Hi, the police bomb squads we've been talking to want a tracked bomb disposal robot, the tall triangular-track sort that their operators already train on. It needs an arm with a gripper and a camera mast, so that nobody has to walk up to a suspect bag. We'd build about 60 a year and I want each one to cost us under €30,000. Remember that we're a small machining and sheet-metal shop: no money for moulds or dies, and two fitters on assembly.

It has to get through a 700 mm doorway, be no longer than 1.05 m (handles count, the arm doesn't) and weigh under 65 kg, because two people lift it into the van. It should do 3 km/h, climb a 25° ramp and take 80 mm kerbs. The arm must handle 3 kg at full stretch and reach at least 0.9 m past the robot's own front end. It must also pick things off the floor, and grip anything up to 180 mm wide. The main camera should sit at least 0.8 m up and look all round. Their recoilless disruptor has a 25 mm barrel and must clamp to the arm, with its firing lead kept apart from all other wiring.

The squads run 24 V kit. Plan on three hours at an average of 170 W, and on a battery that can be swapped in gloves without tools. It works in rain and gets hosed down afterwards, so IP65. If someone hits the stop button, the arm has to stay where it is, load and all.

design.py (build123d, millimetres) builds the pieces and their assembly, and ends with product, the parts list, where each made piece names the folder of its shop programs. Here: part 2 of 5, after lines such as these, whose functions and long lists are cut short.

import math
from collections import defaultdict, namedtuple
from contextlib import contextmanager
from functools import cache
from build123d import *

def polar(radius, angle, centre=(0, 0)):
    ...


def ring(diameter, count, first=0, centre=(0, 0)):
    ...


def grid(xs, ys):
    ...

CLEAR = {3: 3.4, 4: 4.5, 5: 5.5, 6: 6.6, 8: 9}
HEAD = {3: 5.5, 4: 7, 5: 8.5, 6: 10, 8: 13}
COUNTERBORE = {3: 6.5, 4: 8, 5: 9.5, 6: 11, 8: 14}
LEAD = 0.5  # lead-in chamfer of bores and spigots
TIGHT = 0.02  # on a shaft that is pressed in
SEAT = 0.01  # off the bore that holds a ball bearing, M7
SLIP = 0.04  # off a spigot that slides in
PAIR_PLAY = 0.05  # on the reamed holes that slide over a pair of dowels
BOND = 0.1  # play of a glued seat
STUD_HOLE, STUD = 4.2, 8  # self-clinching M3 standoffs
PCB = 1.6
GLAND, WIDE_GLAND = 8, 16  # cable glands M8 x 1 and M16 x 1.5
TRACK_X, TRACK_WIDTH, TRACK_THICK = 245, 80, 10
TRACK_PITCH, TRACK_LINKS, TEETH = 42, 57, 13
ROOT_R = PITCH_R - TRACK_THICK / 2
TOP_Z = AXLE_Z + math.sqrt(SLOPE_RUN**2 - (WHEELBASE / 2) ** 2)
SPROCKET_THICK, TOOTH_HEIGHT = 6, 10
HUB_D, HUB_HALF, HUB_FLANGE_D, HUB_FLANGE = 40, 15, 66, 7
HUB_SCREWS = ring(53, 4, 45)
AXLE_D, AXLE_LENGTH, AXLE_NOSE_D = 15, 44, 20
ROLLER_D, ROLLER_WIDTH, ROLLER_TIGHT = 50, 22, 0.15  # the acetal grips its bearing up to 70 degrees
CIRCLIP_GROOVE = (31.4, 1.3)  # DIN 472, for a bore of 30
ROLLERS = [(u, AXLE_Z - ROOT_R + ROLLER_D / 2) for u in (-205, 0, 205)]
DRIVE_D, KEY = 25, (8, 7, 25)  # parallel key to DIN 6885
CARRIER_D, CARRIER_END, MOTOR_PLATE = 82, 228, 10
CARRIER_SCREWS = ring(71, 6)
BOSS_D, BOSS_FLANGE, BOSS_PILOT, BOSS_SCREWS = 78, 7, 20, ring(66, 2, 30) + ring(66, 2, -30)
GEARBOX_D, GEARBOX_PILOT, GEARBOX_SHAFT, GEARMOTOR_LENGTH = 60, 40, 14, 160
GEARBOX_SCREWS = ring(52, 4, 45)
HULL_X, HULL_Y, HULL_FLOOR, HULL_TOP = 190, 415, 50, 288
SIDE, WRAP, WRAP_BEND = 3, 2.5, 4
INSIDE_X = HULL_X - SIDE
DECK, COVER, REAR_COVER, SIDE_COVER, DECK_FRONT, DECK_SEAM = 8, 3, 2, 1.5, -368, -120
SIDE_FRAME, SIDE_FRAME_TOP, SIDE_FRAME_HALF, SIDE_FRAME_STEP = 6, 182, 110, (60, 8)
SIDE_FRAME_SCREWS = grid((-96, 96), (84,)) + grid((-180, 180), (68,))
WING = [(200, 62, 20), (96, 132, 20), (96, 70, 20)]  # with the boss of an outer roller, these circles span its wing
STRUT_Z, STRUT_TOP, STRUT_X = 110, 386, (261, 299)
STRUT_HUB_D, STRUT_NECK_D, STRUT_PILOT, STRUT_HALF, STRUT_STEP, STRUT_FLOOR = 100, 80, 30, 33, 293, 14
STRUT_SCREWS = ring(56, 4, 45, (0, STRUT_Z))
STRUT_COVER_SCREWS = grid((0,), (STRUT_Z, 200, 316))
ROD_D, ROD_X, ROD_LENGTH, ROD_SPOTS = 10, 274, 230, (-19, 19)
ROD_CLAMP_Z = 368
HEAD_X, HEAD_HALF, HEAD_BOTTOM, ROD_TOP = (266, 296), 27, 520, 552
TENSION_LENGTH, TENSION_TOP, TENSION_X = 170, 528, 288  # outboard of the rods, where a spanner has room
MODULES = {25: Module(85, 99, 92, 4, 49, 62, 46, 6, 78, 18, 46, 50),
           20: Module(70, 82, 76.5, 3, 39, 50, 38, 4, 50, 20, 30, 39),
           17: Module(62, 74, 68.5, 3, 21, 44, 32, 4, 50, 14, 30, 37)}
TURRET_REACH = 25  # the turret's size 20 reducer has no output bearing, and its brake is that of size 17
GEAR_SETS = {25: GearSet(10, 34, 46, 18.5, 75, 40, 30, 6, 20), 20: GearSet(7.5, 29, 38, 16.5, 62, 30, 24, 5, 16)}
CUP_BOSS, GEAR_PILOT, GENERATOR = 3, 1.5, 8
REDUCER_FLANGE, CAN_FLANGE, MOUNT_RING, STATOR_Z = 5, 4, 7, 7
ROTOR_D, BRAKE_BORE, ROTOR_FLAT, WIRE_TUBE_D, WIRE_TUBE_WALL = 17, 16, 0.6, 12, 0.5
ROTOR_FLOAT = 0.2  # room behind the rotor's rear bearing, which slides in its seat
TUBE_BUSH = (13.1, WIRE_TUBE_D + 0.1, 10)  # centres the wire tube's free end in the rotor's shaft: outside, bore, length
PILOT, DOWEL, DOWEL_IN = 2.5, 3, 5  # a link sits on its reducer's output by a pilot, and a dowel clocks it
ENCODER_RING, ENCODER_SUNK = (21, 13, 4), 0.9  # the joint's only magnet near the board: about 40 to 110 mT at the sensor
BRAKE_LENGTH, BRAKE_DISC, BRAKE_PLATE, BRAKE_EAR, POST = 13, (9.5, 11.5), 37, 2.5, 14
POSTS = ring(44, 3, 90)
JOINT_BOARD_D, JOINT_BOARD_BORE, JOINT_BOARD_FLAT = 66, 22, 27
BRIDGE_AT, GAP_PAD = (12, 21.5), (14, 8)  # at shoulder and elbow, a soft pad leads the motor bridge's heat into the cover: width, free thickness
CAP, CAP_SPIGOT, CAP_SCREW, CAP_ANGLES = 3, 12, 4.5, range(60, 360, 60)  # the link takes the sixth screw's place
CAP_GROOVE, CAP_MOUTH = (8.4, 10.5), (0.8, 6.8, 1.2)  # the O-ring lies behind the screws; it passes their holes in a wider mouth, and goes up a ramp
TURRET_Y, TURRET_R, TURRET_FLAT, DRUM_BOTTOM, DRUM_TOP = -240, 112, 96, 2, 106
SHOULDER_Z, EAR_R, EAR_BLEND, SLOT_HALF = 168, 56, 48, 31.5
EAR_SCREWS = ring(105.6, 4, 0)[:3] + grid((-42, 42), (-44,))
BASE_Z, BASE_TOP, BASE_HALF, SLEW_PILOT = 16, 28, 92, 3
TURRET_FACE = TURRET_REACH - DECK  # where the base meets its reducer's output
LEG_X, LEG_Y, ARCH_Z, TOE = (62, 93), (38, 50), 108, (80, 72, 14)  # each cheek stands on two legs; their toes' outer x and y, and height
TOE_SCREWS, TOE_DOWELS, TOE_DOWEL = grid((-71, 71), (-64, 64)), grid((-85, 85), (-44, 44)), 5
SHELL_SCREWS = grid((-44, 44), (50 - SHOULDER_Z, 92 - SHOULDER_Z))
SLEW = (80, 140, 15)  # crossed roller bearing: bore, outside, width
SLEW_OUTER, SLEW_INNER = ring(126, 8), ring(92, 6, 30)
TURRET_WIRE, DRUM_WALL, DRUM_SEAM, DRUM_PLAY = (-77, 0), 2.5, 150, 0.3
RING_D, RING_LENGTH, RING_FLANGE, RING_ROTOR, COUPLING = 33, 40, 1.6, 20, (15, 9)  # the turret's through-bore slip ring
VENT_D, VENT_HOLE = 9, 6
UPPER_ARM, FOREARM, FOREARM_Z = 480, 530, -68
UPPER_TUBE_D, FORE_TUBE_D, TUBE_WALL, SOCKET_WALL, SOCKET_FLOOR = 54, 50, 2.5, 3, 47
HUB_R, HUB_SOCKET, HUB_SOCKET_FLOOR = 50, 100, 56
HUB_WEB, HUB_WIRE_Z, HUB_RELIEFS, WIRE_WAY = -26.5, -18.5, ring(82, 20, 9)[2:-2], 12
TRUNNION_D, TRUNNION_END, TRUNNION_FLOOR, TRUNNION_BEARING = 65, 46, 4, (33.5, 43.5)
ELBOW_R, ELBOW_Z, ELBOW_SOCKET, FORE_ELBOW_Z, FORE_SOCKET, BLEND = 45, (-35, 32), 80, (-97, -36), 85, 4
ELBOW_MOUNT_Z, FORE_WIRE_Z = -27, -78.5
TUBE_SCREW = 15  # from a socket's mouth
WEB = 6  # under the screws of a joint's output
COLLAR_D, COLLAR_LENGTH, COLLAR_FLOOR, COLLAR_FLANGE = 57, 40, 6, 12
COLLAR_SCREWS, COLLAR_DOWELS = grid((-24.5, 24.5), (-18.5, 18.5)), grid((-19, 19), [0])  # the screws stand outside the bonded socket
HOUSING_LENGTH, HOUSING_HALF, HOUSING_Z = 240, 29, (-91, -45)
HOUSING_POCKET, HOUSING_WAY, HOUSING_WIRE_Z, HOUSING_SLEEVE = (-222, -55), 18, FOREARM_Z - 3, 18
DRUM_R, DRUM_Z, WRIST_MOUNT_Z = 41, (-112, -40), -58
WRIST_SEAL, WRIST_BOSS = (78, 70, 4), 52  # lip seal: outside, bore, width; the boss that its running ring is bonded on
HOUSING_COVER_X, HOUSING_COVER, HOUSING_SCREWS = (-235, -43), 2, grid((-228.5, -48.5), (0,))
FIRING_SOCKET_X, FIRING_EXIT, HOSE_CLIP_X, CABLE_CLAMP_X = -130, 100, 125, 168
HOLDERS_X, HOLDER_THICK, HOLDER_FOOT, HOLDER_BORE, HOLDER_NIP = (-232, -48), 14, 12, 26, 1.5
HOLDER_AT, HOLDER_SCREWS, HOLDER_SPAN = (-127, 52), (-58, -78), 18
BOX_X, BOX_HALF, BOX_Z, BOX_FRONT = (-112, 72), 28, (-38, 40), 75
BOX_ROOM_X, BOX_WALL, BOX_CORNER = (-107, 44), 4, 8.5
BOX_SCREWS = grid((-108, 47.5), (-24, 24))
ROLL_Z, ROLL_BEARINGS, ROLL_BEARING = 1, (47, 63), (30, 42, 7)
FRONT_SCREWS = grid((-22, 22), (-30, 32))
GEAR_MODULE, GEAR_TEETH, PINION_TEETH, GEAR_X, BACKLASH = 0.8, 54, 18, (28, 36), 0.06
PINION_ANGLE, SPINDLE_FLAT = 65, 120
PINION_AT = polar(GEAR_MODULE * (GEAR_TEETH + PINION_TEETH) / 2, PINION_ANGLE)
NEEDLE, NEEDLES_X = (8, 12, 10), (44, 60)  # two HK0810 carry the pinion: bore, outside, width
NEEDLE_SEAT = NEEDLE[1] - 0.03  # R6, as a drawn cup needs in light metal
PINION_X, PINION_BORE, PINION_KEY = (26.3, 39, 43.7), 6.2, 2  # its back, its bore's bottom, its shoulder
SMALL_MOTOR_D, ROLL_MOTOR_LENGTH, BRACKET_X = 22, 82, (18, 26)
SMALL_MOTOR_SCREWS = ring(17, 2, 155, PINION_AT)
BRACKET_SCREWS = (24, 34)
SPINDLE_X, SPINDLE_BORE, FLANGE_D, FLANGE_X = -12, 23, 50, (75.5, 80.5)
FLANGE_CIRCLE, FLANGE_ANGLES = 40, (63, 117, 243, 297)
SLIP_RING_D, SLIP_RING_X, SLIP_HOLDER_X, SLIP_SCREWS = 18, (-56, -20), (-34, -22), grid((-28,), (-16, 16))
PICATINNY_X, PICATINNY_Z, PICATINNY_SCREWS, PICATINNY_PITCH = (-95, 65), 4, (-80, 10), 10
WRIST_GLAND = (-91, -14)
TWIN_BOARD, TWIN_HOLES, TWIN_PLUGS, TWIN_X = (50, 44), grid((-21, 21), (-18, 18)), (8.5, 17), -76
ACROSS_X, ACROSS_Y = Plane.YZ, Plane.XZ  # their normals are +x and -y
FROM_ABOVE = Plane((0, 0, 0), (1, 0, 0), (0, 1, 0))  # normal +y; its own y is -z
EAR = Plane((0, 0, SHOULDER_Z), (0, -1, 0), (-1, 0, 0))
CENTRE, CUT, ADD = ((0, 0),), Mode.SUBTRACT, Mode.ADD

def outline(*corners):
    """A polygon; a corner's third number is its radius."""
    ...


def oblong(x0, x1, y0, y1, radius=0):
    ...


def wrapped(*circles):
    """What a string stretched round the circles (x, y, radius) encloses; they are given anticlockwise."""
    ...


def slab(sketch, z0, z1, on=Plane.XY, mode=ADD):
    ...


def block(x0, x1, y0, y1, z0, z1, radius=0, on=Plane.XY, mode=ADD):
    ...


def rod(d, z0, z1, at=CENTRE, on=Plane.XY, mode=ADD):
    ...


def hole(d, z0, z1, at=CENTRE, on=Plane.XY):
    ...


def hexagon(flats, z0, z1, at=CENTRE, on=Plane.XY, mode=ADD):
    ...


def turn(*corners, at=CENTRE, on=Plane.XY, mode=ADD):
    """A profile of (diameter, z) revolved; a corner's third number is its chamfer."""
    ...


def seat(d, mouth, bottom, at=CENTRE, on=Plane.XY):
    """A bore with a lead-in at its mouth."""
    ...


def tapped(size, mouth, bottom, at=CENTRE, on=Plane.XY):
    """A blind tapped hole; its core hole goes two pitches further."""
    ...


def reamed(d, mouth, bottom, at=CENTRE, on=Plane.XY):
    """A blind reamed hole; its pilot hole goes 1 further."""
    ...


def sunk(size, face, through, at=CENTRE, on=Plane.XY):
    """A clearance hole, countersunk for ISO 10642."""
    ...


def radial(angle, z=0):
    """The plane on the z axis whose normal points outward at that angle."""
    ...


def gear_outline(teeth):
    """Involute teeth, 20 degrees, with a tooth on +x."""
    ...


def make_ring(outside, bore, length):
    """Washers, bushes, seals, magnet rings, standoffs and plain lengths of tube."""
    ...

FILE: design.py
@cache
def make_sprocket():
    half = SPROCKET_THICK / 2
    with BuildPart() as sprocket:
        with BuildSketch() as plate:
            Circle(ROOT_R)
            with PolarLocations(ROOT_R, TEETH):
                add(outline((-2, -9), (TOOTH_HEIGHT, -3.5, 2), (TOOTH_HEIGHT, 3.5, 2), (-2, 9)))
            with PolarLocations(0, 4):
                SlotArc(Edge.make_circle(55, start_angle=-22, end_angle=22), 30, mode=CUT)
        slab(plate.sketch, -half, half)
        hole(HUB_D, -half, half)
        hole(CLEAR[5], -half, half, HUB_SCREWS)
    return sprocket.part


def hub_outside(inner_end):
    face = -SPROCKET_THICK / 2
    return ((HUB_D - SLIP, HUB_HALF, LEAD), (HUB_D - SLIP, face), (HUB_FLANGE_D, face, LEAD), (HUB_FLANGE_D, face - HUB_FLANGE, LEAD),
            (HUB_D, face - HUB_FLANGE), (HUB_D, inner_end, LEAD))


@cache
def make_idler_hub():
    with BuildPart() as hub:  # seats for two 6002
        turn(*hub_outside(-HUB_HALF), (32 - SEAT, -HUB_HALF, LEAD), (32 - SEAT, -6), (28, -6), (28, 6), (32 - SEAT, 6), (32 - SEAT, HUB_HALF, LEAD))
        hole(5, -HUB_HALF, 0, HUB_SCREWS)
    return hub.part


@cache
def make_drive_hub():
    with BuildPart() as hub:
        turn(*hub_outside(-16), (DRIVE_D, -16, LEAD), (DRIVE_D, HUB_HALF, LEAD))
        block(0, DRIVE_D / 2 + 3.3, -KEY[0] / 2, KEY[0] / 2, -16, HUB_HALF, mode=CUT)
        hole(5, -HUB_HALF, 0, HUB_SCREWS)
    return hub.part


@cache
def make_idler_axle():
    with BuildPart() as axle:
        turn((0, 3), (AXLE_NOSE_D, 3, 1), (AXLE_NOSE_D, 0), (AXLE_D + TIGHT / 2, 0), (AXLE_D + TIGHT / 2, -2 * HUB_HALF), (AXLE_D - SLIP, -2 * HUB_HALF),
             (AXLE_D - SLIP, -AXLE_LENGTH, LEAD), (0, -AXLE_LENGTH))
        tapped(8, -AXLE_LENGTH, -AXLE_LENGTH + 20)
    return axle.part


def spacer(outside, bore, length):
    with BuildPart() as part:
        turn((bore, 0, 0.3), (outside, 0, 0.3), (outside, length, 0.3), (bore, length, 0.3))
    return part.part


@cache
def make_idler_spacer():
    return spacer(AXLE_NOSE_D, AXLE_D + 0.2, 12)


@cache
def make_axle_boss():
    nose = TRACK_X - HUB_HALF - HULL_X
    with BuildPart() as boss:
        turn((CLEAR[8], -SIDE), (BOSS_PILOT, -SIDE, LEAD), (BOSS_PILOT, 0), (BOSS_D, 0, LEAD), (BOSS_D, BOSS_FLANGE, LEAD), (36, BOSS_FLANGE), (28, nose - 6), (28, nose - 2),
             (AXLE_NOSE_D, nose - 2), (AXLE_NOSE_D, nose), (AXLE_D, nose, LEAD), (AXLE_D, nose - 15), (CLEAR[8], nose - 15))
        hole(5, 0, BOSS_FLANGE, BOSS_SCREWS)
    return boss.part


@cache
def make_carrier():
    """Two 6005 bearings and a lip seal."""
    end = CARRIER_END - HULL_X
    with BuildPart() as carrier:
        turn((47 - SEAT, 0, LEAD), (CARRIER_D, 0, LEAD), (CARRIER_D, 9, LEAD), (58, 9), (58, end, 1), (42, end, LEAD), (42, end - 7), (39, end - 7), (39, 28), (47 - SEAT, 28))
        hole(CLEAR[6], 0, 9, CARRIER_SCREWS)
    return carrier.part


@cache
def make_motor_plate():
    with BuildPart() as plate:
        turn((GEARBOX_PILOT, -MOTOR_PLATE, LEAD), (CARRIER_D, -MOTOR_PLATE, LEAD), (CARRIER_D, 0, LEAD), (47 - SLIP, 0), (47 - SLIP, SIDE + 4, LEAD), (GEARBOX_PILOT, SIDE + 4))
        hole(6, -MOTOR_PLATE, 0, CARRIER_SCREWS)
        hole(CLEAR[5], -MOTOR_PLATE, 0, GEARBOX_SCREWS)
        hole(COUNTERBORE[5], -5.5, SIDE + 4, GEARBOX_SCREWS)
    return plate.part


@cache
def make_drive_shaft():
    """z = 0 lies in the middle of the track."""
    start, collar, end = INSIDE_X - 2 - TRACK_X, HULL_X + 4 - TRACK_X, HUB_HALF - 0.5
    with BuildPart() as shaft:
        turn((0, start), (30, start, LEAD), (30, collar), (DRIVE_D + TIGHT / 2, collar), (DRIVE_D + TIGHT / 2, collar + 24), (DRIVE_D - TIGHT, collar + 24),
             (DRIVE_D - TIGHT, end, LEAD), (0, end))
        seat(GEARBOX_SHAFT, start, start + 26)
        block(0, GEARBOX_SHAFT / 2 + 2.3, -2.5, 2.5, start, start + 20, mode=CUT)
        with BuildSketch(ACROSS_X.offset(DRIVE_D / 2 - 4)):
            with Locations((0, -1)):
                SlotOverall(KEY[2], KEY[0], rotation=90)
        extrude(amount=5, mode=CUT)
        tapped(8, end, end - 20)
    return shaft.part


@cache
def make_seal_sleeve():
    return spacer(32, DRIVE_D, 11)


@cache
def make_end_washer():
    return spacer(36, CLEAR[8], 4)


@cache
def make_track_gearmotor():
    with BuildPart() as motor:
        turn((0, -GEARMOTOR_LENGTH), (48, -GEARMOTOR_LENGTH), (48, -146), (56, -146), (56, -122), (58, -122), (58, -56), (GEARBOX_D, -56), (GEARBOX_D, 0),
             (GEARBOX_PILOT - SLIP, 0), (GEARBOX_PILOT - SLIP, 3), (17.1, 3), (17.1, -20), (0, -20))
        hole(5, -10, 0, GEARBOX_SCREWS)
    return motor.part


@cache
def make_track_gearmotor_shaft():
    with BuildPart() as shaft:
        turn((0, -19.9), (17, -19.9), (17, 4), (GEARBOX_SHAFT - TIGHT, 4), (GEARBOX_SHAFT - TIGHT, 30, LEAD), (0, 30))
        block(0, GEARBOX_SHAFT / 2 + 2, -2.49, 2.49, 10, 27)
    return shaft.part


@cache
def make_side_frame():
    """x runs along the robot, y is the height."""
    with BuildPart() as frame:
        block(-SIDE_FRAME_HALF, SIDE_FRAME_HALF, 62, SIDE_FRAME_TOP - SIDE_FRAME_STEP[1], 0, SIDE_FRAME, 10)
        block(-SIDE_FRAME_STEP[0], SIDE_FRAME_STEP[0], STRUT_Z, SIDE_FRAME_TOP, 0, SIDE_FRAME, 5)
        for u, z in ROLLERS:
            circles = [(u, z, 22), *[(math.copysign(x, u), y, r) for x, y, r in WING]] if u else [(0, z, 22), (0, 84, 40)]
            slab(wrapped(*circles[::-1 if u < 0 else 1]), 0, SIDE_FRAME)
        hole(STRUT_PILOT + 0.3, 0, SIDE_FRAME, [(0, STRUT_Z)])
        hole(CLEAR[8], 0, SIDE_FRAME, STRUT_SCREWS)
        hole(5, 0, SIDE_FRAME, SIDE_FRAME_SCREWS)
        sunk(8, 0, SIDE_FRAME, ROLLERS)
    return frame.part


@cache
def make_roller():
    half, bore, (groove, width) = ROLLER_WIDTH / 2, 30 - ROLLER_TIGHT, CIRCLIP_GROOVE
    with BuildPart() as roller:  # seat for one 3200, between a shoulder and a circlip
        turn((26, -half), (ROLLER_D, -half, 1.5), (ROLLER_D, half, 1.5), (bore, half, LEAD), (bore, 7 + width), (groove, 7 + width), (groove, 7), (bore, 7), (bore, -7), (26, -7))
    return roller.part


@cache
def make_roller_axle():
    start, end = HULL_X + SIDE_FRAME - TRACK_X, 6.8  # it ends inside the bearing, so the washer clamps the inner ring
    with BuildPart() as axle:
        turn((0, start), (20, start, LEAD), (20, start + 8), (16, start + 12), (16, -7), (10 + TIGHT / 2, -7), (10 + TIGHT / 2, end, LEAD), (0, end))
        tapped(8, start, start + 16)
        tapped(5, end, end - 11)
    return axle.part


@cache
def make_strut_hub():
    length = STRUT_X[0] + 2 - HULL_X - SIDE_FRAME
    with BuildPart() as hub:
        turn((20, -5), (STRUT_PILOT, -5, LEAD), (STRUT_PILOT, 0), (92, 0), (92, 5, 1), (STRUT_NECK_D - SLIP, 5), (STRUT_NECK_D - SLIP, length, LEAD), (74, length, LEAD), (74, 5), (20, 5))
        hole(CLEAR[8], 0, 5, [(x, y - STRUT_Z) for x, y in STRUT_SCREWS])
    return hub.part


@cache
def make_strut():
    """x runs along the robot, y is the height, z the distance from the hull's middle."""
    inner, outer = STRUT_X
    with BuildPart() as strut:
        with BuildSketch() as side:
            with Locations((0, STRUT_Z)):
                Circle(STRUT_HUB_D / 2)
            add(oblong(-STRUT_HALF, STRUT_HALF, STRUT_Z, STRUT_STEP))
            add(oblong(-28, 28, STRUT_Z, STRUT_TOP))
            fillet([v for v in side.vertices() if STRUT_Z < v.Y < STRUT_Z + STRUT_HUB_D / 2], 10)
            fillet([v for v in side.vertices() if abs(v.Y - STRUT_STEP) < 0.01 and abs(v.X) < 30], 4.5)
        slab(side.sketch, inner, outer)
        seat(STRUT_NECK_D, inner, inner + 2, [(0, STRUT_Z)])
        hole(STRUT_HUB_D - 8, inner + STRUT_FLOOR, outer, [(0, STRUT_Z)])
        rod(14, inner + STRUT_FLOOR, outer, [(0, STRUT_Z)])
        block(-30, 30, 163, 195, inner + 2.5, outer, 7, mode=CUT)
        block(-30, 30, 205, STRUT_STEP - 6, inner + 2.5, outer, 7, mode=CUT)
        block(-25, 25, 205, 310, inner + 2.5, outer, 7, mode=CUT)
        hole(28, inner + 5, outer, ring(62, 4, 0, (0, STRUT_Z)))
        block(-11, 11, 316, STRUT_TOP - 6, inner, inner + 19, 8.5, mode=CUT)  # between the rods
        hole(8, inner, inner + STRUT_FLOOR, STRUT_SCREWS)
        tapped(4, outer, outer - 8, STRUT_COVER_SCREWS)
        seat(ROD_D, STRUT_TOP, 304, [(u, -ROD_X) for u in ROD_SPOTS], FROM_ABOVE)
        tapped(10, STRUT_TOP, STRUT_TOP - 32, [(0, -TENSION_X)], FROM_ABOVE)
        hole(6, ROD_X, outer, grid(ROD_SPOTS, [ROD_CLAMP_Z]))
        hole(CLEAR[6], outer - 8, outer, grid(ROD_SPOTS, [ROD_CLAMP_Z]))
    return strut.part


@cache
def make_strut_cover():
    with BuildPart() as cover:
        rod(STRUT_HUB_D, 0, SIDE_COVER, [(0, STRUT_Z)])
        slab(outline((-STRUT_HALF, STRUT_Z), (STRUT_HALF, STRUT_Z), (STRUT_HALF, 304, 6), (0, 336, 8), (-STRUT_HALF, 304, 6)), 0, SIDE_COVER)
        hole(CLEAR[4], 0, SIDE_COVER, STRUT_COVER_SCREWS)
    return cover.part


@cache
def make_strut_head():
    """Carries the top wheel's axle, and rides on the rods."""
    axle, nose = [(0, TOP_Z)], TRACK_X + HUB_HALF
    with BuildPart() as head:
        block(-HEAD_HALF, HEAD_HALF, HEAD_BOTTOM, TOP_Z, *HEAD_X)
        rod(2 * HEAD_HALF, *HEAD_X, axle)
        rod(AXLE_NOSE_D, nose, HEAD_X[0], axle)
        with BuildSketch() as relief:  # over the axle, where no load passes
            with Locations(*axle):
                SlotArc(Edge.make_circle(18, start_angle=-25, end_angle=205), 11)
        slab(relief.sketch, HEAD_X[0], HEAD_X[1] - 4, mode=CUT)
        seat(AXLE_D, nose, nose + 15, axle)
        hole(CLEAR[8], nose, HEAD_X[1], axle)
        hole(COUNTERBORE[8], HEAD_X[1] - 8, HEAD_X[1], axle)
        seat(ROD_D, HEAD_BOTTOM, ROD_TOP, [(u, -ROD_X) for u in ROD_SPOTS], FROM_ABOVE)
        hole(10.5, HEAD_BOTTOM, TENSION_TOP + 32, [(0, -TENSION_X)], FROM_ABOVE)
    return head.part


# ======== Joint modules: z = 0 is the mounting face, the output looks along -z. ========
def can_end(size):
    return STATOR_Z + MODULES[size].stack + 7


def board_z(size):
    return can_end(size) + BRAKE_EAR + POST


def mount_screws(size):
    return ring(MODULES[size].circle, 8, 22.5)


def output_screws(size):
    return ring(MODULES[size].out_circle, 6 if size == 17 else 10)


def output_dowel(size):
    return [polar(MODULES[size].out_circle / 2, 90)]


def link_dowel(size):
    """The same spot in turret base and wrist box, whose z runs against the module's."""
    return [(x, -y) for x, y in output_dowel(size)]


def stator_leads(size):
    """They rise from the can's end outside the brake."""
    r, angle = (31, 335) if size == 25 else (22, 350)
    return {"phases": polar(r, angle), "halls": polar(r, 120)}


def spline_back(size):
    return GEAR_SETS[size].face - MODULES[size].reach if size in GEAR_SETS else -1


def generator_z(size):
    return spline_back(size) - 0.5 - GENERATOR


def bearing_back(size):
    return GEAR_SETS[size].bearing - MODULES[size].reach


def boss_face(size):
    return spline_back(size) - GEAR_SETS[size].boss


def spline_screws(size):
    return ring(GEAR_SETS[size].circle, 16, 11.25)


def spline_screw_seat(size):
    return REDUCER_FLANGE - MODULES[size].screw - 0.2


def boss_screws(size):
    return ring(GEAR_SETS[size].boss_circle, 8, 22.5)


def sleeve_bore(size):
    return MODULES[size].output + 5


def flatted_hole(d, depth, z0, z1):
    """A bore with a flat on its +x side."""
    with BuildSketch() as bore:
        Circle(d / 2)
        add(oblong(d / 2 - depth, d, -d, d), mode=CUT)
    slab(bore.sketch, z0, z1, mode=CUT)


@cache
def make_reducer_case(size, bearing=True):
    """Circular spline, the wall of the input bearing, and the outer race of the output bearing if it has one."""
    m = MODULES[size]
    end = PILOT + 0.5 - m.reach if bearing else -MOUNT_RING
    with BuildPart() as case:
        turn((m.output + 0.1, end), (m.body - SLIP, end, LEAD), (m.body - SLIP, 0), (m.flange, 0), (m.flange, REDUCER_FLANGE), (m.stator, REDUCER_FLANGE),
             (m.stator, REDUCER_FLANGE + 1), (20, REDUCER_FLANGE + 1), (20, REDUCER_FLANGE + 0.5), (ROTOR_D + 0.1, REDUCER_FLANGE + 0.5), (ROTOR_D + 0.1, 3), (m.output + 0.1, 3))
        hole(CLEAR[m.screw], 0, REDUCER_FLANGE, mount_screws(size))
    return case.part


@cache
def make_reducer_output(size, reach):
    """Output flange and flexspline."""
    m = MODULES[size]
    with BuildPart() as output:
        turn((WIRE_TUBE_D + BOND, -reach), (m.output - SLIP, -reach, 0.3), (m.output - SLIP, 2.5), (m.output - 2, 2.5), (m.output - 2, 11 - reach), (WIRE_TUBE_D + BOND, 11 - reach))
        hole(m.out_screw, -reach, 11 - reach, output_screws(size))
        hole(DOWEL, -reach, DOWEL_IN + 1 - reach, output_dowel(size))  # H7, for the dowel that stands in the link
    return output.part


@cache
def make_circular_spline(size):
    m, back, pilot = MODULES[size], spline_back(size), sleeve_bore(size) - TIGHT
    front = back - GEAR_SETS[size].spline
    with BuildPart() as spline:
        turn((m.output - 0.1, back), (m.body - SLIP, back, 0.3), (m.body - SLIP, front, 0.3), (pilot, front), (pilot, front - GEAR_PILOT, 0.3), (m.output - 0.1, front - GEAR_PILOT))
        hole(CLEAR[m.screw], front, back, spline_screws(size))
    return spline.part


@cache
def make_flexspline(size):
    m, g, rim, boss = MODULES[size], GEAR_SETS[size], spline_back(size) - 0.5, boss_face(size)
    hub = g.boss_circle + HEAD[g.boss_screw] + 1
    with BuildPart() as cup:
        turn((g.boss_bore, boss), (hub, boss), (hub, boss + CUP_BOSS - 1), (m.output - 0.2, boss + CUP_BOSS - 1), (m.output - 0.2, rim), (m.output - 2, rim),
             (m.output - 2, boss + CUP_BOSS), (g.boss_bore, boss + CUP_BOSS))
        hole(CLEAR[g.boss_screw], boss, boss + CUP_BOSS, boss_screws(size))
    return cup.part


@cache
def make_output_outer(size):
    """The fixed ring of the crossed roller output bearing."""
    m, back, pilot = MODULES[size], bearing_back(size), sleeve_bore(size) - TIGHT
    front = PILOT + 0.5 - m.reach
    with BuildPart() as race:
        turn((m.output + 0.1, front), (m.body - SLIP, front, LEAD), (m.body - SLIP, back, 0.3), (pilot, back), (pilot, back + GEAR_PILOT, 0.3), (m.output + 2, back + GEAR_PILOT),
             (m.output + 2, boss_face(size)), (m.output + 0.1, boss_face(size)))
        hole(m.screw, back - 11, back, spline_screws(size))
    return race.part


@cache
def make_output_inner(size):
    """Its turning ring, with a spigot for the cup."""
    m, g, boss = MODULES[size], GEAR_SETS[size], boss_face(size)
    with BuildPart() as race:
        turn((WIRE_TUBE_D + BOND, -m.reach), (m.output - SLIP, -m.reach, 0.3), (m.output - SLIP, boss), (g.boss_bore - TIGHT, boss), (g.boss_bore - TIGHT, boss + CUP_BOSS, 0.3),
             (WIRE_TUBE_D + BOND, boss + CUP_BOSS))
        hole(m.out_screw, -m.reach, boss, output_screws(size))
        hole(g.boss_screw, -m.reach, boss, boss_screws(size))
        hole(DOWEL - TIGHT, -m.reach, DOWEL_IN - m.reach, output_dowel(size))
    return race.part


@cache
def make_gear_flange(size):
    """Carries the circular spline on one face and the motor on the other; the seat is for a 6803."""
    m, back, top = MODULES[size], spline_back(size), REDUCER_FLANGE + 1
    with BuildPart() as flange:
        turn((22, back), (m.body - SLIP, back, 0.3), (m.body - SLIP, 0), (m.flange, 0, 0.3), (m.flange, REDUCER_FLANGE, 0.3), (m.stator, REDUCER_FLANGE), (m.stator, top, 0.3),
             (26 - SEAT, top, LEAD), (26 - SEAT, top - 5), (22, top - 5))
        hole(CLEAR[m.screw], back, REDUCER_FLANGE, mount_screws(size) + spline_screws(size))
        hole(COUNTERBORE[m.screw], spline_screw_seat(size), top, spline_screws(size))
    return flange.part


@cache
def make_gear_sleeve(size):
    """Centres the output bearing on the circular spline, and sets the cup's depth in it."""
    m, length = MODULES[size], spline_back(size) - GEAR_SETS[size].spline - bearing_back(size)
    with BuildPart() as sleeve:
        add(spacer(m.body - SLIP, sleeve_bore(size), length))
        hole(CLEAR[m.screw], 0, length, spline_screws(size))
    return sleeve.part


@cache
def make_wave_generator(size):
    with BuildPart() as generator:
        rod(MODULES[size].output - 2.1, 0, GENERATOR)
        flatted_hole(ROTOR_D, ROTOR_FLAT - TIGHT, 0, GENERATOR)
    return generator.part


def make_stator(size):
    return make_ring(MODULES[size].stator, MODULES[size].air, MODULES[size].stack)


def make_rotor_magnets(size):
    return make_ring(MODULES[size].air - 1, MODULES[size].air - 7 + BOND, MODULES[size].stack - 3)


@cache
def make_motor_can(size):
    m, end, flange = MODULES[size], can_end(size), REDUCER_FLANGE + CAN_FLANGE
    with BuildPart() as can:  # the seat is for a floating 6803, H7
        turn((m.stator + BOND, REDUCER_FLANGE, LEAD), (m.flange, REDUCER_FLANGE, 0.3), (m.flange, flange, 0.3), (m.stator + 4, flange), (m.stator + 4, end, LEAD), (22, end), (22, end - 1 + ROTOR_FLOAT),
             (26, end - 1 + ROTOR_FLOAT), (26, end - 6, LEAD), (m.stator - 2, end - 6), (m.stator - 2, end - 7), (m.stator + BOND, end - 7))
        hole(CLEAR[m.screw], REDUCER_FLANGE, flange, mount_screws(size))
        hole(3, end - 6, end, POSTS)
        hole(4.5, end - 6, end, stator_leads(size).values())
    return can.part


def rotor_flats(size):
    """Diameter and ends of the seats whose flats drive the wave generator and the brake disc."""
    return (ROTOR_D, generator_z(size), generator_z(size) + GENERATOR), (BRAKE_BORE, can_end(size) + 1, can_end(size) + BRAKE_LENGTH + 0.5)


@cache
def make_rotor_shaft(size):
    m, start, end, fit, journal = MODULES[size], generator_z(size), can_end(size), ROTOR_D - TIGHT, ROTOR_D + TIGHT / 2
    with BuildPart() as shaft:
        turn((13, start), (fit, start, LEAD), (fit, 0), (journal, 0), (journal, STATOR_Z - 1), (19.5, STATOR_Z - 1), (19.5, STATOR_Z), (m.air - 4, STATOR_Z), (m.air - 4, STATOR_Z + 1.5),
             (m.air - 7, STATOR_Z + 1.5), (m.air - 7, end - 8, LEAD), (19.5, end - 8), (19.5, end - 6), (journal, end - 6), (journal, end + 1),
             (BRAKE_BORE - SLIP, end + 1), (BRAKE_BORE - SLIP, end + BRAKE_LENGTH + 0.5, 0.3), (13, end + BRAKE_LENGTH + 0.5))
        for d, z0, z1 in rotor_flats(size):
            block(d / 2 - ROTOR_FLAT, d, -d, d, z0, z1, mode=CUT)
    return shaft.part


def wire_tube_length(size):
    return MODULES[size].reach + board_z(size) - ENCODER_SUNK + ENCODER_RING[2]


def make_wire_tube(size):
    return make_ring(WIRE_TUBE_D, WIRE_TUBE_D - 2 * WIRE_TUBE_WALL, wire_tube_length(size))


@cache
def make_tube_bush():
    outside, bore, length = TUBE_BUSH
    with BuildPart() as bush:
        turn((bore, 0, 0.2), (outside, 0, 0.2), (outside, length), (bore, length))
    return bush.part

@cache
def make_gap_pad():
    half = GAP_PAD[0] / 2
    with BuildPart() as pad:
        block(-half, half, -half, half, 0, GAP_PAD[1])
    return pad.part


@cache
def make_brake_body(d):
    """Magnet, springs, armature and counter plate."""
    with BuildPart() as brake:
        rod(d, 0, BRAKE_DISC[1])
        rod(BRAKE_PLATE, BRAKE_DISC[1], BRAKE_LENGTH)
        hole(7.5, BRAKE_EAR, BRAKE_LENGTH, POSTS)
        for x, y in POSTS:
            slab(wrapped((x, y, 4), (0, 0, 9)), 0, BRAKE_EAR)
        hole(20.2, 0, BRAKE_LENGTH)
        hole(35.2, BRAKE_DISC[0] - 0.1, BRAKE_DISC[1] + 0.1)
        hole(CLEAR[3], 0, BRAKE_EAR, POSTS)
    return brake.part


@cache
def make_brake_disc():
    with BuildPart() as disc:
        turn((0, 1), (20, 1), (20, BRAKE_DISC[0]), (35, BRAKE_DISC[0]), (35, BRAKE_DISC[1]), (20, BRAKE_DISC[1]), (20, BRAKE_LENGTH + 0.5), (0, BRAKE_LENGTH + 0.5))
        flatted_hole(BRAKE_BORE, ROTOR_FLAT - TIGHT, 0, BRAKE_LENGTH + 1)
    return disc.part


@cache
def make_joint_board():
    with BuildPart() as board:
        rod(JOINT_BOARD_D, 0, PCB)
        block(-JOINT_BOARD_D, JOINT_BOARD_D, -JOINT_BOARD_D, -JOINT_BOARD_FLAT, 0, PCB, mode=CUT)  # the leads pass here
        hole(JOINT_BOARD_BORE, 0, PCB)
        hole(COUNTERBORE[3], 0, PCB, mount_screws(17))  # the module's screws pass the fitted board
        hole(3.2, 0, PCB, POSTS)
    return board.part


def room(size):
    """The bore that a module slides into."""
    return MODULES[size].flange + 1


@cache
def make_joint_cap(size, radius):
    """z = 0 lies on the housing's rim."""
    neck, fit, groove, (near, far) = room(size) + CAP_MOUTH[0] - BOND, room(size) - SLIP, room(size) - 2.4, CAP_GROOVE
    with BuildPart() as cap:
        turn((0, CAP), (2 * radius, CAP, 1), (2 * radius, 0), (neck, 0), (neck, -CAP_MOUTH[1]), (fit, -CAP_MOUTH[1]),
             (fit, -near), (groove, -near), (groove, -far), (fit, -far), (fit, -CAP_SPIGOT, LEAD),
             (room(size) - 7, -CAP_SPIGOT), (room(size) - 7, 0.5), (0, 0.5))
        for angle in CAP_ANGLES:
            hole(3, 20, radius, on=radial(angle, -CAP_SCREW))
    return cap.part


def capped_bore(size, radius, rim, floor):
    """The room that a joint cap closes, with the cap's screw holes in its mouth."""
    mouth, screws = [rim + math.copysign(depth, floor - rim) for depth in (CAP_MOUTH[1], CAP_SCREW)]
    seat(room(size) + CAP_MOUTH[0], rim, mouth)
    turn((0, mouth), (room(size) + CAP_MOUTH[0], mouth), (room(size), mouth + math.copysign(CAP_MOUTH[2], floor - rim)), (room(size), floor), (0, floor), mode=CUT)
    for angle in CAP_ANGLES:
        sunk(3, radius, radius - 6, on=radial(angle + 180 * (size == 17), screws))


# ======== Turret: z = 0 is the deck ========
@cache
def make_slew_outer():
    with BuildPart() as race:
        turn((110.1, 0), (SLEW[1] - SLIP, 0, LEAD), (SLEW[1] - SLIP, SLEW[2], LEAD), (110.1, SLEW[2]))
        hole(CLEAR[5], 0, SLEW[2], SLEW_OUTER)
        hole(COUNTERBORE[5], SLEW[2] - 5.5, SLEW[2], SLEW_OUTER)
    return race.part


@cache
def make_slew_inner():
    with BuildPart() as race:
        turn((SLEW[0], 2), (110, 2), (110, SLEW[2] + 2), (SLEW[0], SLEW[2] + 2, LEAD))
        hole(5, 2, SLEW[2] + 2, SLEW_INNER)
    return race.part


def tube_top():
    """How far the wire tube stands over the turret's board."""
    return wire_tube_length(20) - TURRET_REACH - board_z(20) - PCB


@cache
def make_turret_ring_stator():
    with BuildPart() as stator:
        rod(52, POST, POST + RING_FLANGE)
        rod(RING_D, POST, POST + RING_LENGTH)
        hole(RING_ROTOR + 0.1, POST, POST + RING_LENGTH)
        hole(CLEAR[3], POST, POST + RING_FLANGE, POSTS)
    return stator.part


@cache
def make_turret_ring_rotor():
    with BuildPart() as rotor:
        rod(RING_ROTOR, tube_top() - COUPLING[1], POST + RING_LENGTH)
        seat(COUPLING[0], tube_top() - COUPLING[1], tube_top() + 1)
        hole(WIRE_TUBE_D, tube_top(), POST + RING_LENGTH)
    return rotor.part


@cache
def make_turret_base():
    """Runs on the slewing ring alone; the flexspline hangs from it, centred by the same spigot."""
    joint, spigot, face = MODULES[20], BASE_Z - SLEW_PILOT, TURRET_FACE
    quarter = [(BASE_HALF, LEG_Y[1] + 4, 6), (TOE[0], TOE[1], 6), (LEG_X[0] - 2, TOE[1], 6), (40, 56, 10)]
    half = [(x, -y, r) for x, y, r in quarter[::-1]] + [(BASE_HALF, -34, 3), (LEG_X[0], -18, 10), (LEG_X[0], 18, 10), (BASE_HALF, 34, 3)] + quarter
    with BuildPart() as base:
        slab(outline(*half, *[(-x, -y, r) for x, y, r in half]), BASE_Z, BASE_TOP)
        rod(SLEW[0] - SLIP, spigot, BASE_Z)
        seat(joint.output, spigot, face)
        hole(WIDE_GLAND, BASE_Z, BASE_TOP)
        hole(CLEAR[4], BASE_Z, BASE_TOP, output_screws(20))
        reamed(DOWEL - TIGHT, face, face + DOWEL_IN, link_dowel(20))
        hole(CLEAR[5], BASE_Z, BASE_TOP, SLEW_INNER)
        hole(8, BASE_Z, BASE_TOP, TOE_SCREWS)
        reamed(TOE_DOWEL - TIGHT, BASE_TOP, BASE_TOP - 6, TOE_DOWELS)
    return base.part


def cheek_outline():
    """An ear on two legs, seen along the shoulder's axis."""
    foot, arch = BASE_TOP - SHOULDER_Z, ARCH_Z - SHOULDER_Z
    leg = [(LEG_Y[0], arch, 12), (LEG_Y[0], foot), (TOE[1], foot), (TOE[1], foot + TOE[2]), (LEG_Y[1], foot + TOE[2], 6.5), (LEG_Y[1], 0)]
    with BuildSketch() as side:
        Circle(EAR_R)
        add(outline(*leg, *[(-x, *rest) for x, *rest in leg[::-1]]))
        fillet([v for v in side.vertices() if -EAR_R < v.Y < -1], 10)
    return side.sketch


@cache
def make_cheek(s):
    """z is the shoulder's axis. The right cheek (s = 1) holds the shoulder's module, the left one (s = -1) a 6813 bearing."""
    joint, foot, arch = MODULES[25], BASE_TOP - SHOULDER_Z, ARCH_Z - SHOULDER_Z
    floor = SLOT_HALF + MOUNT_RING if s > 0 else -TRUNNION_BEARING[1] - LEAD
    with BuildPart() as cheek:
        rod(2 * EAR_R, s * SLOT_HALF, s * TURRET_FLAT)
        slab(cheek_outline(), s * LEG_X[0], s * TURRET_FLAT)
        block(-TOE[1], TOE[1], foot, arch, s * LEG_X[1], s * TURRET_FLAT, mode=CUT)
        for side in (-1, 1):
            block(side * LEG_Y[1], side * TOE[1], foot, arch, s * TOE[0], s * TURRET_FLAT, mode=CUT)
        seat(room(25), s * TURRET_FLAT, floor)
        if s > 0:
            seat(joint.body + TIGHT, floor, SLOT_HALF)
            hole(joint.screw, SLOT_HALF, floor, mount_screws(25))
            hole(WIDE_GLAND, arch, -40, [(0, TURRET_WIRE[0])], FROM_ABOVE)
        else:
            seat(joint.body + TIGHT, floor, 0.3 - TRUNNION_BEARING[0])
            hole(81, floor, -SLOT_HALF)
        tapped(3, s * TURRET_FLAT, s * (TURRET_FLAT - 8), EAR_SCREWS)
        tapped(3, s * LEG_X[1], s * (LEG_X[1] - 9), SHELL_SCREWS)
        hole(CLEAR[8], foot, foot + TOE[2], [(y, x) for x, y in TOE_SCREWS if s * x < 0], FROM_ABOVE)
        reamed(TOE_DOWEL + PAIR_PLAY, foot, foot + 6.2, [(y, x) for x, y in TOE_DOWELS if s * x < 0], FROM_ABOVE)
    return cheek.part


def drum(inset, flat):
    """The turret's outside up to the ears' axis, set in by a wall."""
    ear, spread, floor = EAR_R - inset, TURRET_R + 4, DRUM_TOP - inset - SHOULDER_Z
    side = [(spread, -SHOULDER_Z), (spread, floor), (ear, floor, EAR_BLEND + inset), (ear, 0)]
    with BuildPart() as solid:
        slab(outline(*side, *[(-x, *rest) for x, *rest in side[::-1]]), -flat, flat, EAR)
        rod(2 * (TURRET_R - inset), DRUM_BOTTOM, SHOULDER_Z, mode=Mode.INTERSECT)
        block(-spread, spread, floor, 0, -SLOT_HALF - inset, SLOT_HALF + inset, on=EAR, mode=CUT)
    return solid.part


@cache
def make_turret():
    """Half of the drum, a shell that closes round the cheeks; its ends lie under the side covers."""
    with BuildSketch() as way:
        add(cheek_outline())
        offset(amount=DRUM_PLAY)
        add(oblong(-TURRET_R, TURRET_R, -SHOULDER_Z, ARCH_Z - SHOULDER_Z - DRUM_PLAY), mode=CUT)
        add(oblong(-LEG_Y[0], LEG_Y[0], -SHOULDER_Z, ARCH_Z - SHOULDER_Z))
    with BuildPart() as turret:
        add(drum(0, TURRET_FLAT))
        add(drum(DRUM_WALL, LEG_X[1]), mode=CUT)
        block(-TURRET_R, TURRET_R, -TURRET_R, -DRUM_PLAY / 2, 0, DRUM_SEAM, mode=Mode.INTERSECT)
        hole(2 * (EAR_R + DRUM_PLAY), -TURRET_FLAT, TURRET_FLAT, on=EAR)
        for s in (-1, 1):
            slab(way.sketch, s * (LEG_X[0] - DRUM_PLAY), s * TURRET_FLAT, EAR, CUT)
        hole(CLEAR[3], -TURRET_FLAT, TURRET_FLAT, SHELL_SCREWS, EAR)
    return turret.part


@cache
def make_turret_cover():
    with BuildPart() as cover:
        rod(2 * EAR_R, 0, SIDE_COVER)
        block(-EAR_R, EAR_R, DRUM_BOTTOM - SHOULDER_Z, 0, 0, SIDE_COVER)
        hole(CLEAR[3], 0, SIDE_COVER, EAR_SCREWS + SHELL_SCREWS)
        hole(VENT_HOLE, 0, SIDE_COVER)
    return cover.part


# ======== Arm ========
def tee(radius, z0, z1, tube, reach, floor, level=0):
    """A barrel about z, blended into a socket along +x that takes an arm tube."""
    with BuildPart() as part:
        with Locations(Rot(0, 0, 180) * Pos(0, 0, level)):
            Cylinder(radius, 2 * tube)
        rod(tube + 2 * SOCKET_WALL, 0, reach, [(0, level)], ACROSS_X)
        fillet(part.edges().filter_by(GeomType.BSPLINE), BLEND)
        block(-reach, reach, -reach, reach, z0, z1, mode=Mode.INTERSECT)
        seat(tube + BOND, reach, floor, [(0, level)], ACROSS_X)
        for s in (-1, 1):
            sunk(4, s * (tube / 2 + SOCKET_WALL), s * (tube / 2 - 1), [(reach - TUBE_SCREW, level)], ACROSS_Y)
    return part.part


def output_face(size, mount):
    return mount - MODULES[size].reach


SHOULDER_SCREWS = output_screws(25)[1:]  # the cables' way takes the place of the tenth


@cache
def make_shoulder_hub():
    half, joint, face = SLOT_HALF - 1, MODULES[25], output_face(25, SLOT_HALF + MOUNT_RING)
    with BuildPart() as hub:
        add(tee(HUB_R, -half, half, UPPER_TUBE_D, HUB_SOCKET, HUB_SOCKET_FLOOR))
        seat(joint.body + 8, half, half - 4)
        hole(joint.body + 5, face + PILOT, half)
        seat(joint.output, face + PILOT, face)
        reamed(DOWEL, face, face - DOWEL_IN - 1, output_dowel(25))
        seat(TRUNNION_D + 0.5, -half, HUB_WEB)  # the trunnion centres itself in its bearing before it is screwed down
        hole(11, -half, face - 2, HUB_RELIEFS)
        hole(16, HUB_WEB, face)
        hole(CLEAR[joint.out_screw], HUB_WEB, face, SHOULDER_SCREWS)
        hole(WIRE_WAY, 0, HUB_SOCKET_FLOOR, [(0, HUB_WIRE_Z)], ACROSS_X)
    return hub.part


@cache
def make_trunnion():
    journal, shoulder, floor = TRUNNION_D + TIGHT / 2, -TRUNNION_BEARING[1], HUB_WEB - TRUNNION_FLOOR
    with BuildPart() as trunnion:
        turn((30, HUB_WEB), (TRUNNION_D - SLIP, HUB_WEB, LEAD), (TRUNNION_D - SLIP, -SLOT_HALF), (journal, -SLOT_HALF - 1), (journal, shoulder), (69, shoulder), (69, -TRUNNION_END, LEAD),
             (58, -TRUNNION_END), (58, floor), (30, floor))
        hole(CLEAR[MODULES[25].out_screw], floor, HUB_WEB, SHOULDER_SCREWS)
    return trunnion.part


def arm_tube(d, start, end, screws):
    with BuildPart() as tube:
        rod(d, start, end, on=ACROSS_X)
        hole(d - 2 * TUBE_WALL, start, end, on=ACROSS_X)
        hole(4, -d, d, grid(screws, [0]), ACROSS_Y)
    return tube.part


UPPER_TUBE = (HUB_SOCKET_FLOOR, UPPER_ARM - SOCKET_FLOOR, (HUB_SOCKET - TUBE_SCREW, UPPER_ARM - ELBOW_SOCKET + TUBE_SCREW))
FORE_TUBE = (SOCKET_FLOOR, FOREARM - HOUSING_LENGTH - COLLAR_FLOOR, (FORE_SOCKET - TUBE_SCREW, FOREARM - HOUSING_LENGTH - COLLAR_LENGTH + TUBE_SCREW))


@cache
def make_upper_tube():
    return arm_tube(UPPER_TUBE_D, *UPPER_TUBE)


@cache
def make_fore_tube():
    with BuildPart() as tube:
        add(arm_tube(FORE_TUBE_D, *FORE_TUBE))
        hole(GLAND, 0, FORE_TUBE_D, [(FIRING_EXIT, 0)], ACROSS_Y)
    return tube.part


@cache
def make_elbow_housing():
    joint, mount = MODULES[20], ELBOW_MOUNT_Z
    with BuildPart() as housing:
        add(tee(ELBOW_R, *ELBOW_Z, UPPER_TUBE_D, ELBOW_SOCKET, SOCKET_FLOOR))
        capped_bore(20, ELBOW_R, ELBOW_Z[1], mount)
        seat(joint.body, mount, ELBOW_Z[0])
        hole(joint.screw, ELBOW_Z[0], mount, mount_screws(20))
        hole(24, 20, SOCKET_FLOOR, [(0, 4)], ACROSS_X)
    return housing.part


@cache
def make_forearm_elbow():
    joint, face, (far, near) = MODULES[20], output_face(20, ELBOW_MOUNT_Z), FORE_ELBOW_Z
    with BuildPart() as housing:
        add(tee(ELBOW_R, far, near, FORE_TUBE_D, FORE_SOCKET, SOCKET_FLOOR, FOREARM_Z))
        seat(joint.body + 8, near, near - 4)
        hole(joint.body + 5, near, face + PILOT)
        seat(joint.output, face + PILOT, face)
        hole(DOWEL, face - WEB, face, output_dowel(20))
        capped_bore(20, ELBOW_R, far, face - WEB)
        hole(16, face - WEB, face)
        hole(CLEAR[4], face - WEB, face, output_screws(20))
        hole(WIRE_WAY, 20, SOCKET_FLOOR, [(0, FORE_WIRE_Z)], ACROSS_X)
    return housing.part


@cache
def make_forearm_collar():
    """z = 0 lies on the forearm housing's end."""
    with BuildPart() as collar:
        with BuildSketch() as flange:
            Circle(COLLAR_D / 2)
            RectangleRounded(2 * HOUSING_HALF, HOUSING_Z[1] - HOUSING_Z[0], 4.5)
            fillet([v for v in flange.vertices() if abs(v.X) < 20], 6.5)
        slab(flange.sketch, 0, COLLAR_FLANGE)
        rod(FORE_TUBE_D + 2 * SOCKET_WALL, COLLAR_FLANGE, COLLAR_LENGTH)
        seat(FORE_TUBE_D + BOND, COLLAR_LENGTH, COLLAR_FLOOR)
        hole(26, 0, COLLAR_FLOOR)
        hole(CLEAR[4], 0, COLLAR_FLANGE, COLLAR_SCREWS)
        hole(8.4, COLLAR_FLANGE, COLLAR_LENGTH, COLLAR_SCREWS)
        hole(DOWEL + PAIR_PLAY, 0, COLLAR_FLOOR, COLLAR_DOWELS)
        for angle in (0, 180):
            sunk(4, FORE_TUBE_D / 2 + SOCKET_WALL, FORE_TUBE_D / 2 - 1, on=radial(angle, COLLAR_LENGTH - TUBE_SCREW))
    return collar.part


def stadium(x0, x1, half):
    return wrapped((x0 + half, 0, half), (x1 - half, 0, half))


@cache
def make_forearm_housing():
    """The flat end of the forearm and the wrist's drum; the origin lies on the wrist's axis."""
    joint, (back, face), end = MODULES[17], HOUSING_Z, -HOUSING_LENGTH
    with BuildPart() as housing:
        with BuildSketch() as side:
            Circle(DRUM_R)
            add(oblong(end, 0, -HOUSING_HALF, HOUSING_HALF))
            fillet([v for v in side.vertices() if -DRUM_R < v.X < 0], 10)
        slab(side.sketch, back, face)
        rod(2 * DRUM_R, *DRUM_Z)
        slab(stadium(*HOUSING_COVER_X, 26), face - HOUSING_COVER, face, mode=CUT)
        slab(stadium(*HOUSING_POCKET, 22), back + 3, face, mode=CUT)
        capped_bore(17, DRUM_R, DRUM_Z[0], WRIST_MOUNT_Z)
        seat(joint.body, WRIST_MOUNT_Z, DRUM_Z[1])
        seat(WRIST_SEAL[0], DRUM_Z[1], DRUM_Z[1] - WRIST_SEAL[2])
        hole(WRIST_SEAL[1] + 3, DRUM_Z[1], DRUM_Z[1] - WRIST_SEAL[2] - 1)
        tapped(joint.screw, WRIST_MOUNT_Z, WRIST_MOUNT_Z + 9, mount_screws(17))
        tapped(3, face - HOUSING_COVER, face - 9, HOUSING_SCREWS)
        hole(HOUSING_WAY, end, -25, [(0, HOUSING_WIRE_Z)], ACROSS_X)
        tapped(4, end, end + 10, [(y, FOREARM_Z + z) for y, z in COLLAR_SCREWS], ACROSS_X)
        reamed(DOWEL - TIGHT, end, end + DOWEL_IN, [(y, FOREARM_Z + z) for y, z in COLLAR_DOWELS], ACROSS_X)
        tapped(6, HOUSING_HALF, HOUSING_HALF - 15, [(x, -z) for x in HOLDERS_X for z in HOLDER_SCREWS], FROM_ABOVE)
        hole(12, 0, HOUSING_HALF, [(FIRING_SOCKET_X, FOREARM_Z + 8)], ACROSS_Y)
    return housing.part


@cache
def make_forearm_cover():
    with BuildPart() as cover:
        slab(stadium(HOUSING_COVER_X[0] + 0.3, HOUSING_COVER_X[1] - 0.3, 25.7), 0, HOUSING_COVER)
        hole(CLEAR[3], 0, HOUSING_COVER, HOUSING_SCREWS)
    return cover.part


@cache
def make_tool_holder():
    """A saddle for a recoilless disruptor's barrel, 24.5 to 26 across; x is the arm's z, y is up."""
    (x, y), foot = HOLDER_AT, HOUSING_HALF + HOLDER_FOOT
    with BuildPart() as holder:
        slab(outline((-51, HOUSING_HALF), (-51, foot), (x + 23, foot, 5), (x + 23, y), (x - 23, y), (x - 23, y - 14), (x - 8, HOUSING_HALF)), -HOLDER_THICK / 2, HOLDER_THICK / 2)
        hole(HOLDER_BORE, -HOLDER_THICK, HOLDER_THICK, [HOLDER_AT])
        hole(CLEAR[6], HOUSING_HALF, foot, grid(HOLDER_SCREWS, [0]), FROM_ABOVE)
        tapped(4, y, y - 9, grid((x - HOLDER_SPAN, x + HOLDER_SPAN), [0]), FROM_ABOVE)
    return holder.part


@cache
def make_holder_cap():
    with BuildPart() as cap:
        slab(outline((-23, 0), (23, 0), (23, 9), (12, 9, 3.2), (8, 17, 4), (-8, 17, 4), (-12, 9, 3.2), (-23, 9)), -HOLDER_THICK / 2, HOLDER_THICK / 2)
        hole(HOLDER_BORE, -HOLDER_THICK, HOLDER_THICK, [(0, -HOLDER_NIP)])  # meets a barrel before it meets the saddle
        hole(CLEAR[4], 0, 17, grid((-HOLDER_SPAN, HOLDER_SPAN), [0]), FROM_ABOVE)
    return cap.part


LUG_HALF, SLIT = 8, 2


def split_collar(outside, lug_end, z0, z1, screws, size):
    """A collar with a slit lug along +x; the pinch screws (x, z) come from +y."""
    with BuildPart() as collar:
        with BuildSketch() as plan:
            Circle(outside / 2)
            add(oblong(0, lug_end, -LUG_HALF, LUG_HALF, 2))
            fillet([v for v in plan.vertices() if abs(math.hypot(v.X, v.Y) - outside / 2) < 0.01 and abs(v.Y) > 1], 4.5)
        slab(plan.sketch, z0, z1)
        block(0, lug_end, -SLIT / 2, SLIT / 2, z0, z1, mode=CUT)
        hole(CLEAR[size], 0, LUG_HALF, [(x, -z) for x, z in screws], FROM_ABOVE)
        hole(size, -LUG_HALF, 0, [(x, -z) for x, z in screws], FROM_ABOVE)
    return collar.part


CABLE_CLAMP_SCREW, CABLE_EYE_R = (36, 7), 34
CABLE_EYE = polar(CABLE_EYE_R, 60)


@cache
def make_cable_clamp():
    with BuildPart() as clamp:
        add(split_collar(59, 42, 0, 14, [CABLE_CLAMP_SCREW], 4))
        with BuildSketch() as eye:
            Circle(59 / 2)
            with Locations(CABLE_EYE):
                Circle(7)
            fillet(eye.vertices(), 4.5)
            add(oblong(0, 60, -60, 12), mode=CUT)
        slab(eye.sketch, 0, 14)
        seat(FORE_TUBE_D, 14, 0)
        hole(7, 0, 14, [CABLE_EYE])
    return clamp.part


@cache
def make_hose_clip():
    with BuildPart() as clip:
        rod(FORE_TUBE_D + 1.6, 0, 9)
        rod(8, -10, 10, [(FORE_TUBE_D / 2 + 4, 4.5)], ACROSS_Y)
        hole(FORE_TUBE_D, 0, 9)
    return clip.part


# ======== Wrist: the origin lies on the pitch axis ========
ROLL = ACROSS_X.shift_origin((0, 0, ROLL_Z))  # its z is the roll axis


@cache
def make_wrist_box():
    face, half = WRIST_MOUNT_Z + MODULES[17].reach, BOX_HALF - BOX_WALL
    with BuildPart() as box:
        block(*BOX_X, -BOX_HALF, BOX_HALF, *BOX_Z, 2)
        block(*BOX_ROOM_X, -half, half, face + WEB, BOX_Z[1], BOX_CORNER, mode=CUT)
        block(-107, -42, -half, half, BOX_Z[0] + 3, BOX_Z[1], BOX_CORNER, mode=CUT)
        rod(WRIST_BOSS, face - PILOT, BOX_Z[0])
        seat(MODULES[17].output, face - PILOT, face)
        reamed(DOWEL - TIGHT, face, face + DOWEL_IN, link_dowel(17))
        seat(DOWEL - TIGHT, face, face + DOWEL_IN, link_dowel(17))
        hole(16, face, face + WEB)
        hole(CLEAR[4], face, face + WEB, output_screws(17))
        seat(ROLL_BEARING[1], BOX_X[1], ROLL_BEARINGS[0], on=ROLL)
        hole(39, GEAR_X[1] - 1, ROLL_BEARINGS[0], on=ROLL)
        seat(NEEDLE_SEAT, BOX_X[1], BOX_ROOM_X[1] - 1, [PINION_AT], ROLL)
        tapped(3, BOX_Z[1], BOX_Z[1] - 7, BOX_SCREWS)
        tapped(3, BOX_X[1], BOX_X[1] - 7, FRONT_SCREWS, ROLL)
        hole(3, BOX_Z[0], face + WEB, SLIP_SCREWS)
        hole(STUD_HOLE, BOX_Z[0], BOX_Z[0] + 3, [(TWIN_X + x, y) for x, y in TWIN_HOLES])
        hole(4, half, BOX_HALF, grid(PICATINNY_SCREWS, [-PICATINNY_Z]), FROM_ABOVE)
        hole(GLAND, half, BOX_HALF, [(WRIST_GLAND[0], -WRIST_GLAND[1])], FROM_ABOVE)
        sunk(3, BOX_HALF, half, grid([sum(BRACKET_X) / 2], BRACKET_SCREWS), ACROSS_Y)
    return box.part


@cache
def make_wrist_seal_ring():
    """Bonded on the wrist box's boss."""
    d, rim, web = WRIST_SEAL[1], DRUM_Z[1] - WRIST_SEAL[2] - LEAD, WRIST_MOUNT_Z + MODULES[17].reach - PILOT
    with BuildPart() as race:
        turn((WRIST_BOSS + BOND, BOX_Z[0], 0.3), (d, BOX_Z[0], 0.3), (d, rim, LEAD), (MODULES[17].body + 2, rim), (MODULES[17].body + 2, web), (WRIST_BOSS + BOND, web))
    return race.part


@cache
def make_wrist_cover():
    with BuildPart() as cover:
        block(*BOX_X, -BOX_HALF, BOX_HALF, 0, COVER, 2)
        hole(CLEAR[3], 0, COVER, BOX_SCREWS)
    return cover.part


# The pieces on the roll axis have z along it, measured from the pitch axis.
@cache
def make_wrist_front():
    """Holds the roll bearings' outer rings."""
    with BuildPart() as front:
        block(-BOX_HALF, BOX_HALF, BOX_Z[0] - ROLL_Z, BOX_Z[1] + COVER - ROLL_Z, BOX_X[1], BOX_FRONT, 2)
        rod(ROLL_BEARING[1] - SLIP, ROLL_BEARINGS[1] + ROLL_BEARING[2], BOX_X[1])
        hole(37, ROLL_BEARINGS[1], BOX_FRONT)
        sunk(3, BOX_FRONT, BOX_X[1], FRONT_SCREWS)
    return front.part


@cache
def make_roll_spindle():
    d, shoulder = ROLL_BEARING[0], ROLL_BEARINGS[1] + ROLL_BEARING[2]
    with BuildPart() as spindle:
        turn((8, SPINDLE_X), (26, SPINDLE_X, LEAD), (26, GEAR_X[0] - 1), (d - SLIP, GEAR_X[0] - 1, LEAD), (d - SLIP, ROLL_BEARINGS[0]), (d + TIGHT / 2, ROLL_BEARINGS[0]), (d + TIGHT / 2, shoulder),
             (33.5, shoulder), (33.5, FLANGE_X[0]), (FLANGE_D, FLANGE_X[0], LEAD), (FLANGE_D, FLANGE_X[1], LEAD), (SPINDLE_BORE, FLANGE_X[1], LEAD), (SPINDLE_BORE, SPINDLE_X + 4), (8, SPINDLE_X + 4))
        hole(5, *FLANGE_X, [polar(FLANGE_CIRCLE / 2, a - SPINDLE_FLAT) for a in FLANGE_ANGLES])
        hole(4.1, 0, d, on=radial(0, GEAR_X[1] + 4))  # the gear's set screw stands in it as a pin
    return spindle.part


ROLL_SPACER = ROLL_BEARINGS[1] - ROLL_BEARINGS[0] - ROLL_BEARING[2]


@cache
def make_roll_inner_spacer():
    return spacer(33.5, ROLL_BEARING[0] + 0.2, ROLL_SPACER)


@cache
def make_roll_outer_spacer():
    return spacer(ROLL_BEARING[1] - 0.1, 38, ROLL_SPACER)


@cache
def make_roll_gear():
    with BuildPart() as gear:
        slab(gear_outline(GEAR_TEETH), *GEAR_X)
        turn((0, GEAR_X[1]), (38, GEAR_X[1]), (37, GEAR_X[1] + 0.5), (37, ROLL_BEARINGS[0] - 3), (34.5, ROLL_BEARINGS[0] - 3), (33.5, ROLL_BEARINGS[0] - 2.5), (33.5, ROLL_BEARINGS[0]), (0, ROLL_BEARINGS[0]))
        seat(ROLL_BEARING[0], ROLL_BEARINGS[0], GEAR_X[0])
        hole(4, 0, 20, on=radial(0, GEAR_X[1] + 4))
    return gear.part


@cache
def make_roll_pinion():
    """Runs on its own journal. The motor's keyed shaft has play in its bore, and so takes torque only."""
    back, bottom, shoulder = PINION_X
    journal, end = NEEDLE[0] - TIGHT, NEEDLES_X[1] + NEEDLE[2]
    with BuildPart() as pinion:
        slab(gear_outline(PINION_TEETH), back, GEAR_X[1])
        turn((0, GEAR_X[1]), (11.5, GEAR_X[1]), (11.5, shoulder), (journal, shoulder), (journal, end, LEAD), (0, end))
        hole(PINION_BORE, back, bottom)
        block(0, PINION_BORE / 2 + 1, -PINION_KEY / 2, PINION_KEY / 2, back, GEAR_X[1], mode=CUT)
    return pinion.part


@cache
def make_roll_bracket():
    half = BOX_HALF - BOX_WALL
    with BuildPart() as bracket:
        block(-half, half - 0.2, 14.5, BOX_Z[1] - ROLL_Z - 0.5, *BRACKET_X, 1)
        hole(10, *BRACKET_X, [PINION_AT])
        hole(2.9, *BRACKET_X, SMALL_MOTOR_SCREWS)
        hole(5, BRACKET_X[1] - 3, BRACKET_X[1], SMALL_MOTOR_SCREWS)
        tapped(3, -half, -half + 8, [(z - ROLL_Z, sum(BRACKET_X) / 2) for z in BRACKET_SCREWS], ACROSS_X)
    return bracket.part


@cache
def make_motor_screw():
    with BuildPart() as screw:
        turn((0, 2.5), (4.5, 2.5, 0.25), (4.5, 0), (2.5, 0), (2.5, -8, 0.3), (0, -8))
        hexagon(2, 1.1, 2.5, mode=CUT)
    return screw.part


@cache
def make_roll_gearmotor():
    with BuildPart() as motor:
        turn((0, -ROLL_MOTOR_LENGTH), (SMALL_MOTOR_D, -ROLL_MOTOR_LENGTH, 1), (SMALL_MOTOR_D, 0), (10 - SLIP, 0), (10 - SLIP, 2), (6.1, 2), (6.1, -10), (0, -10))
        hole(2.5, -5, 0, [(x - PINION_AT[0], y - PINION_AT[1]) for x, y in SMALL_MOTOR_SCREWS])
    return motor.part
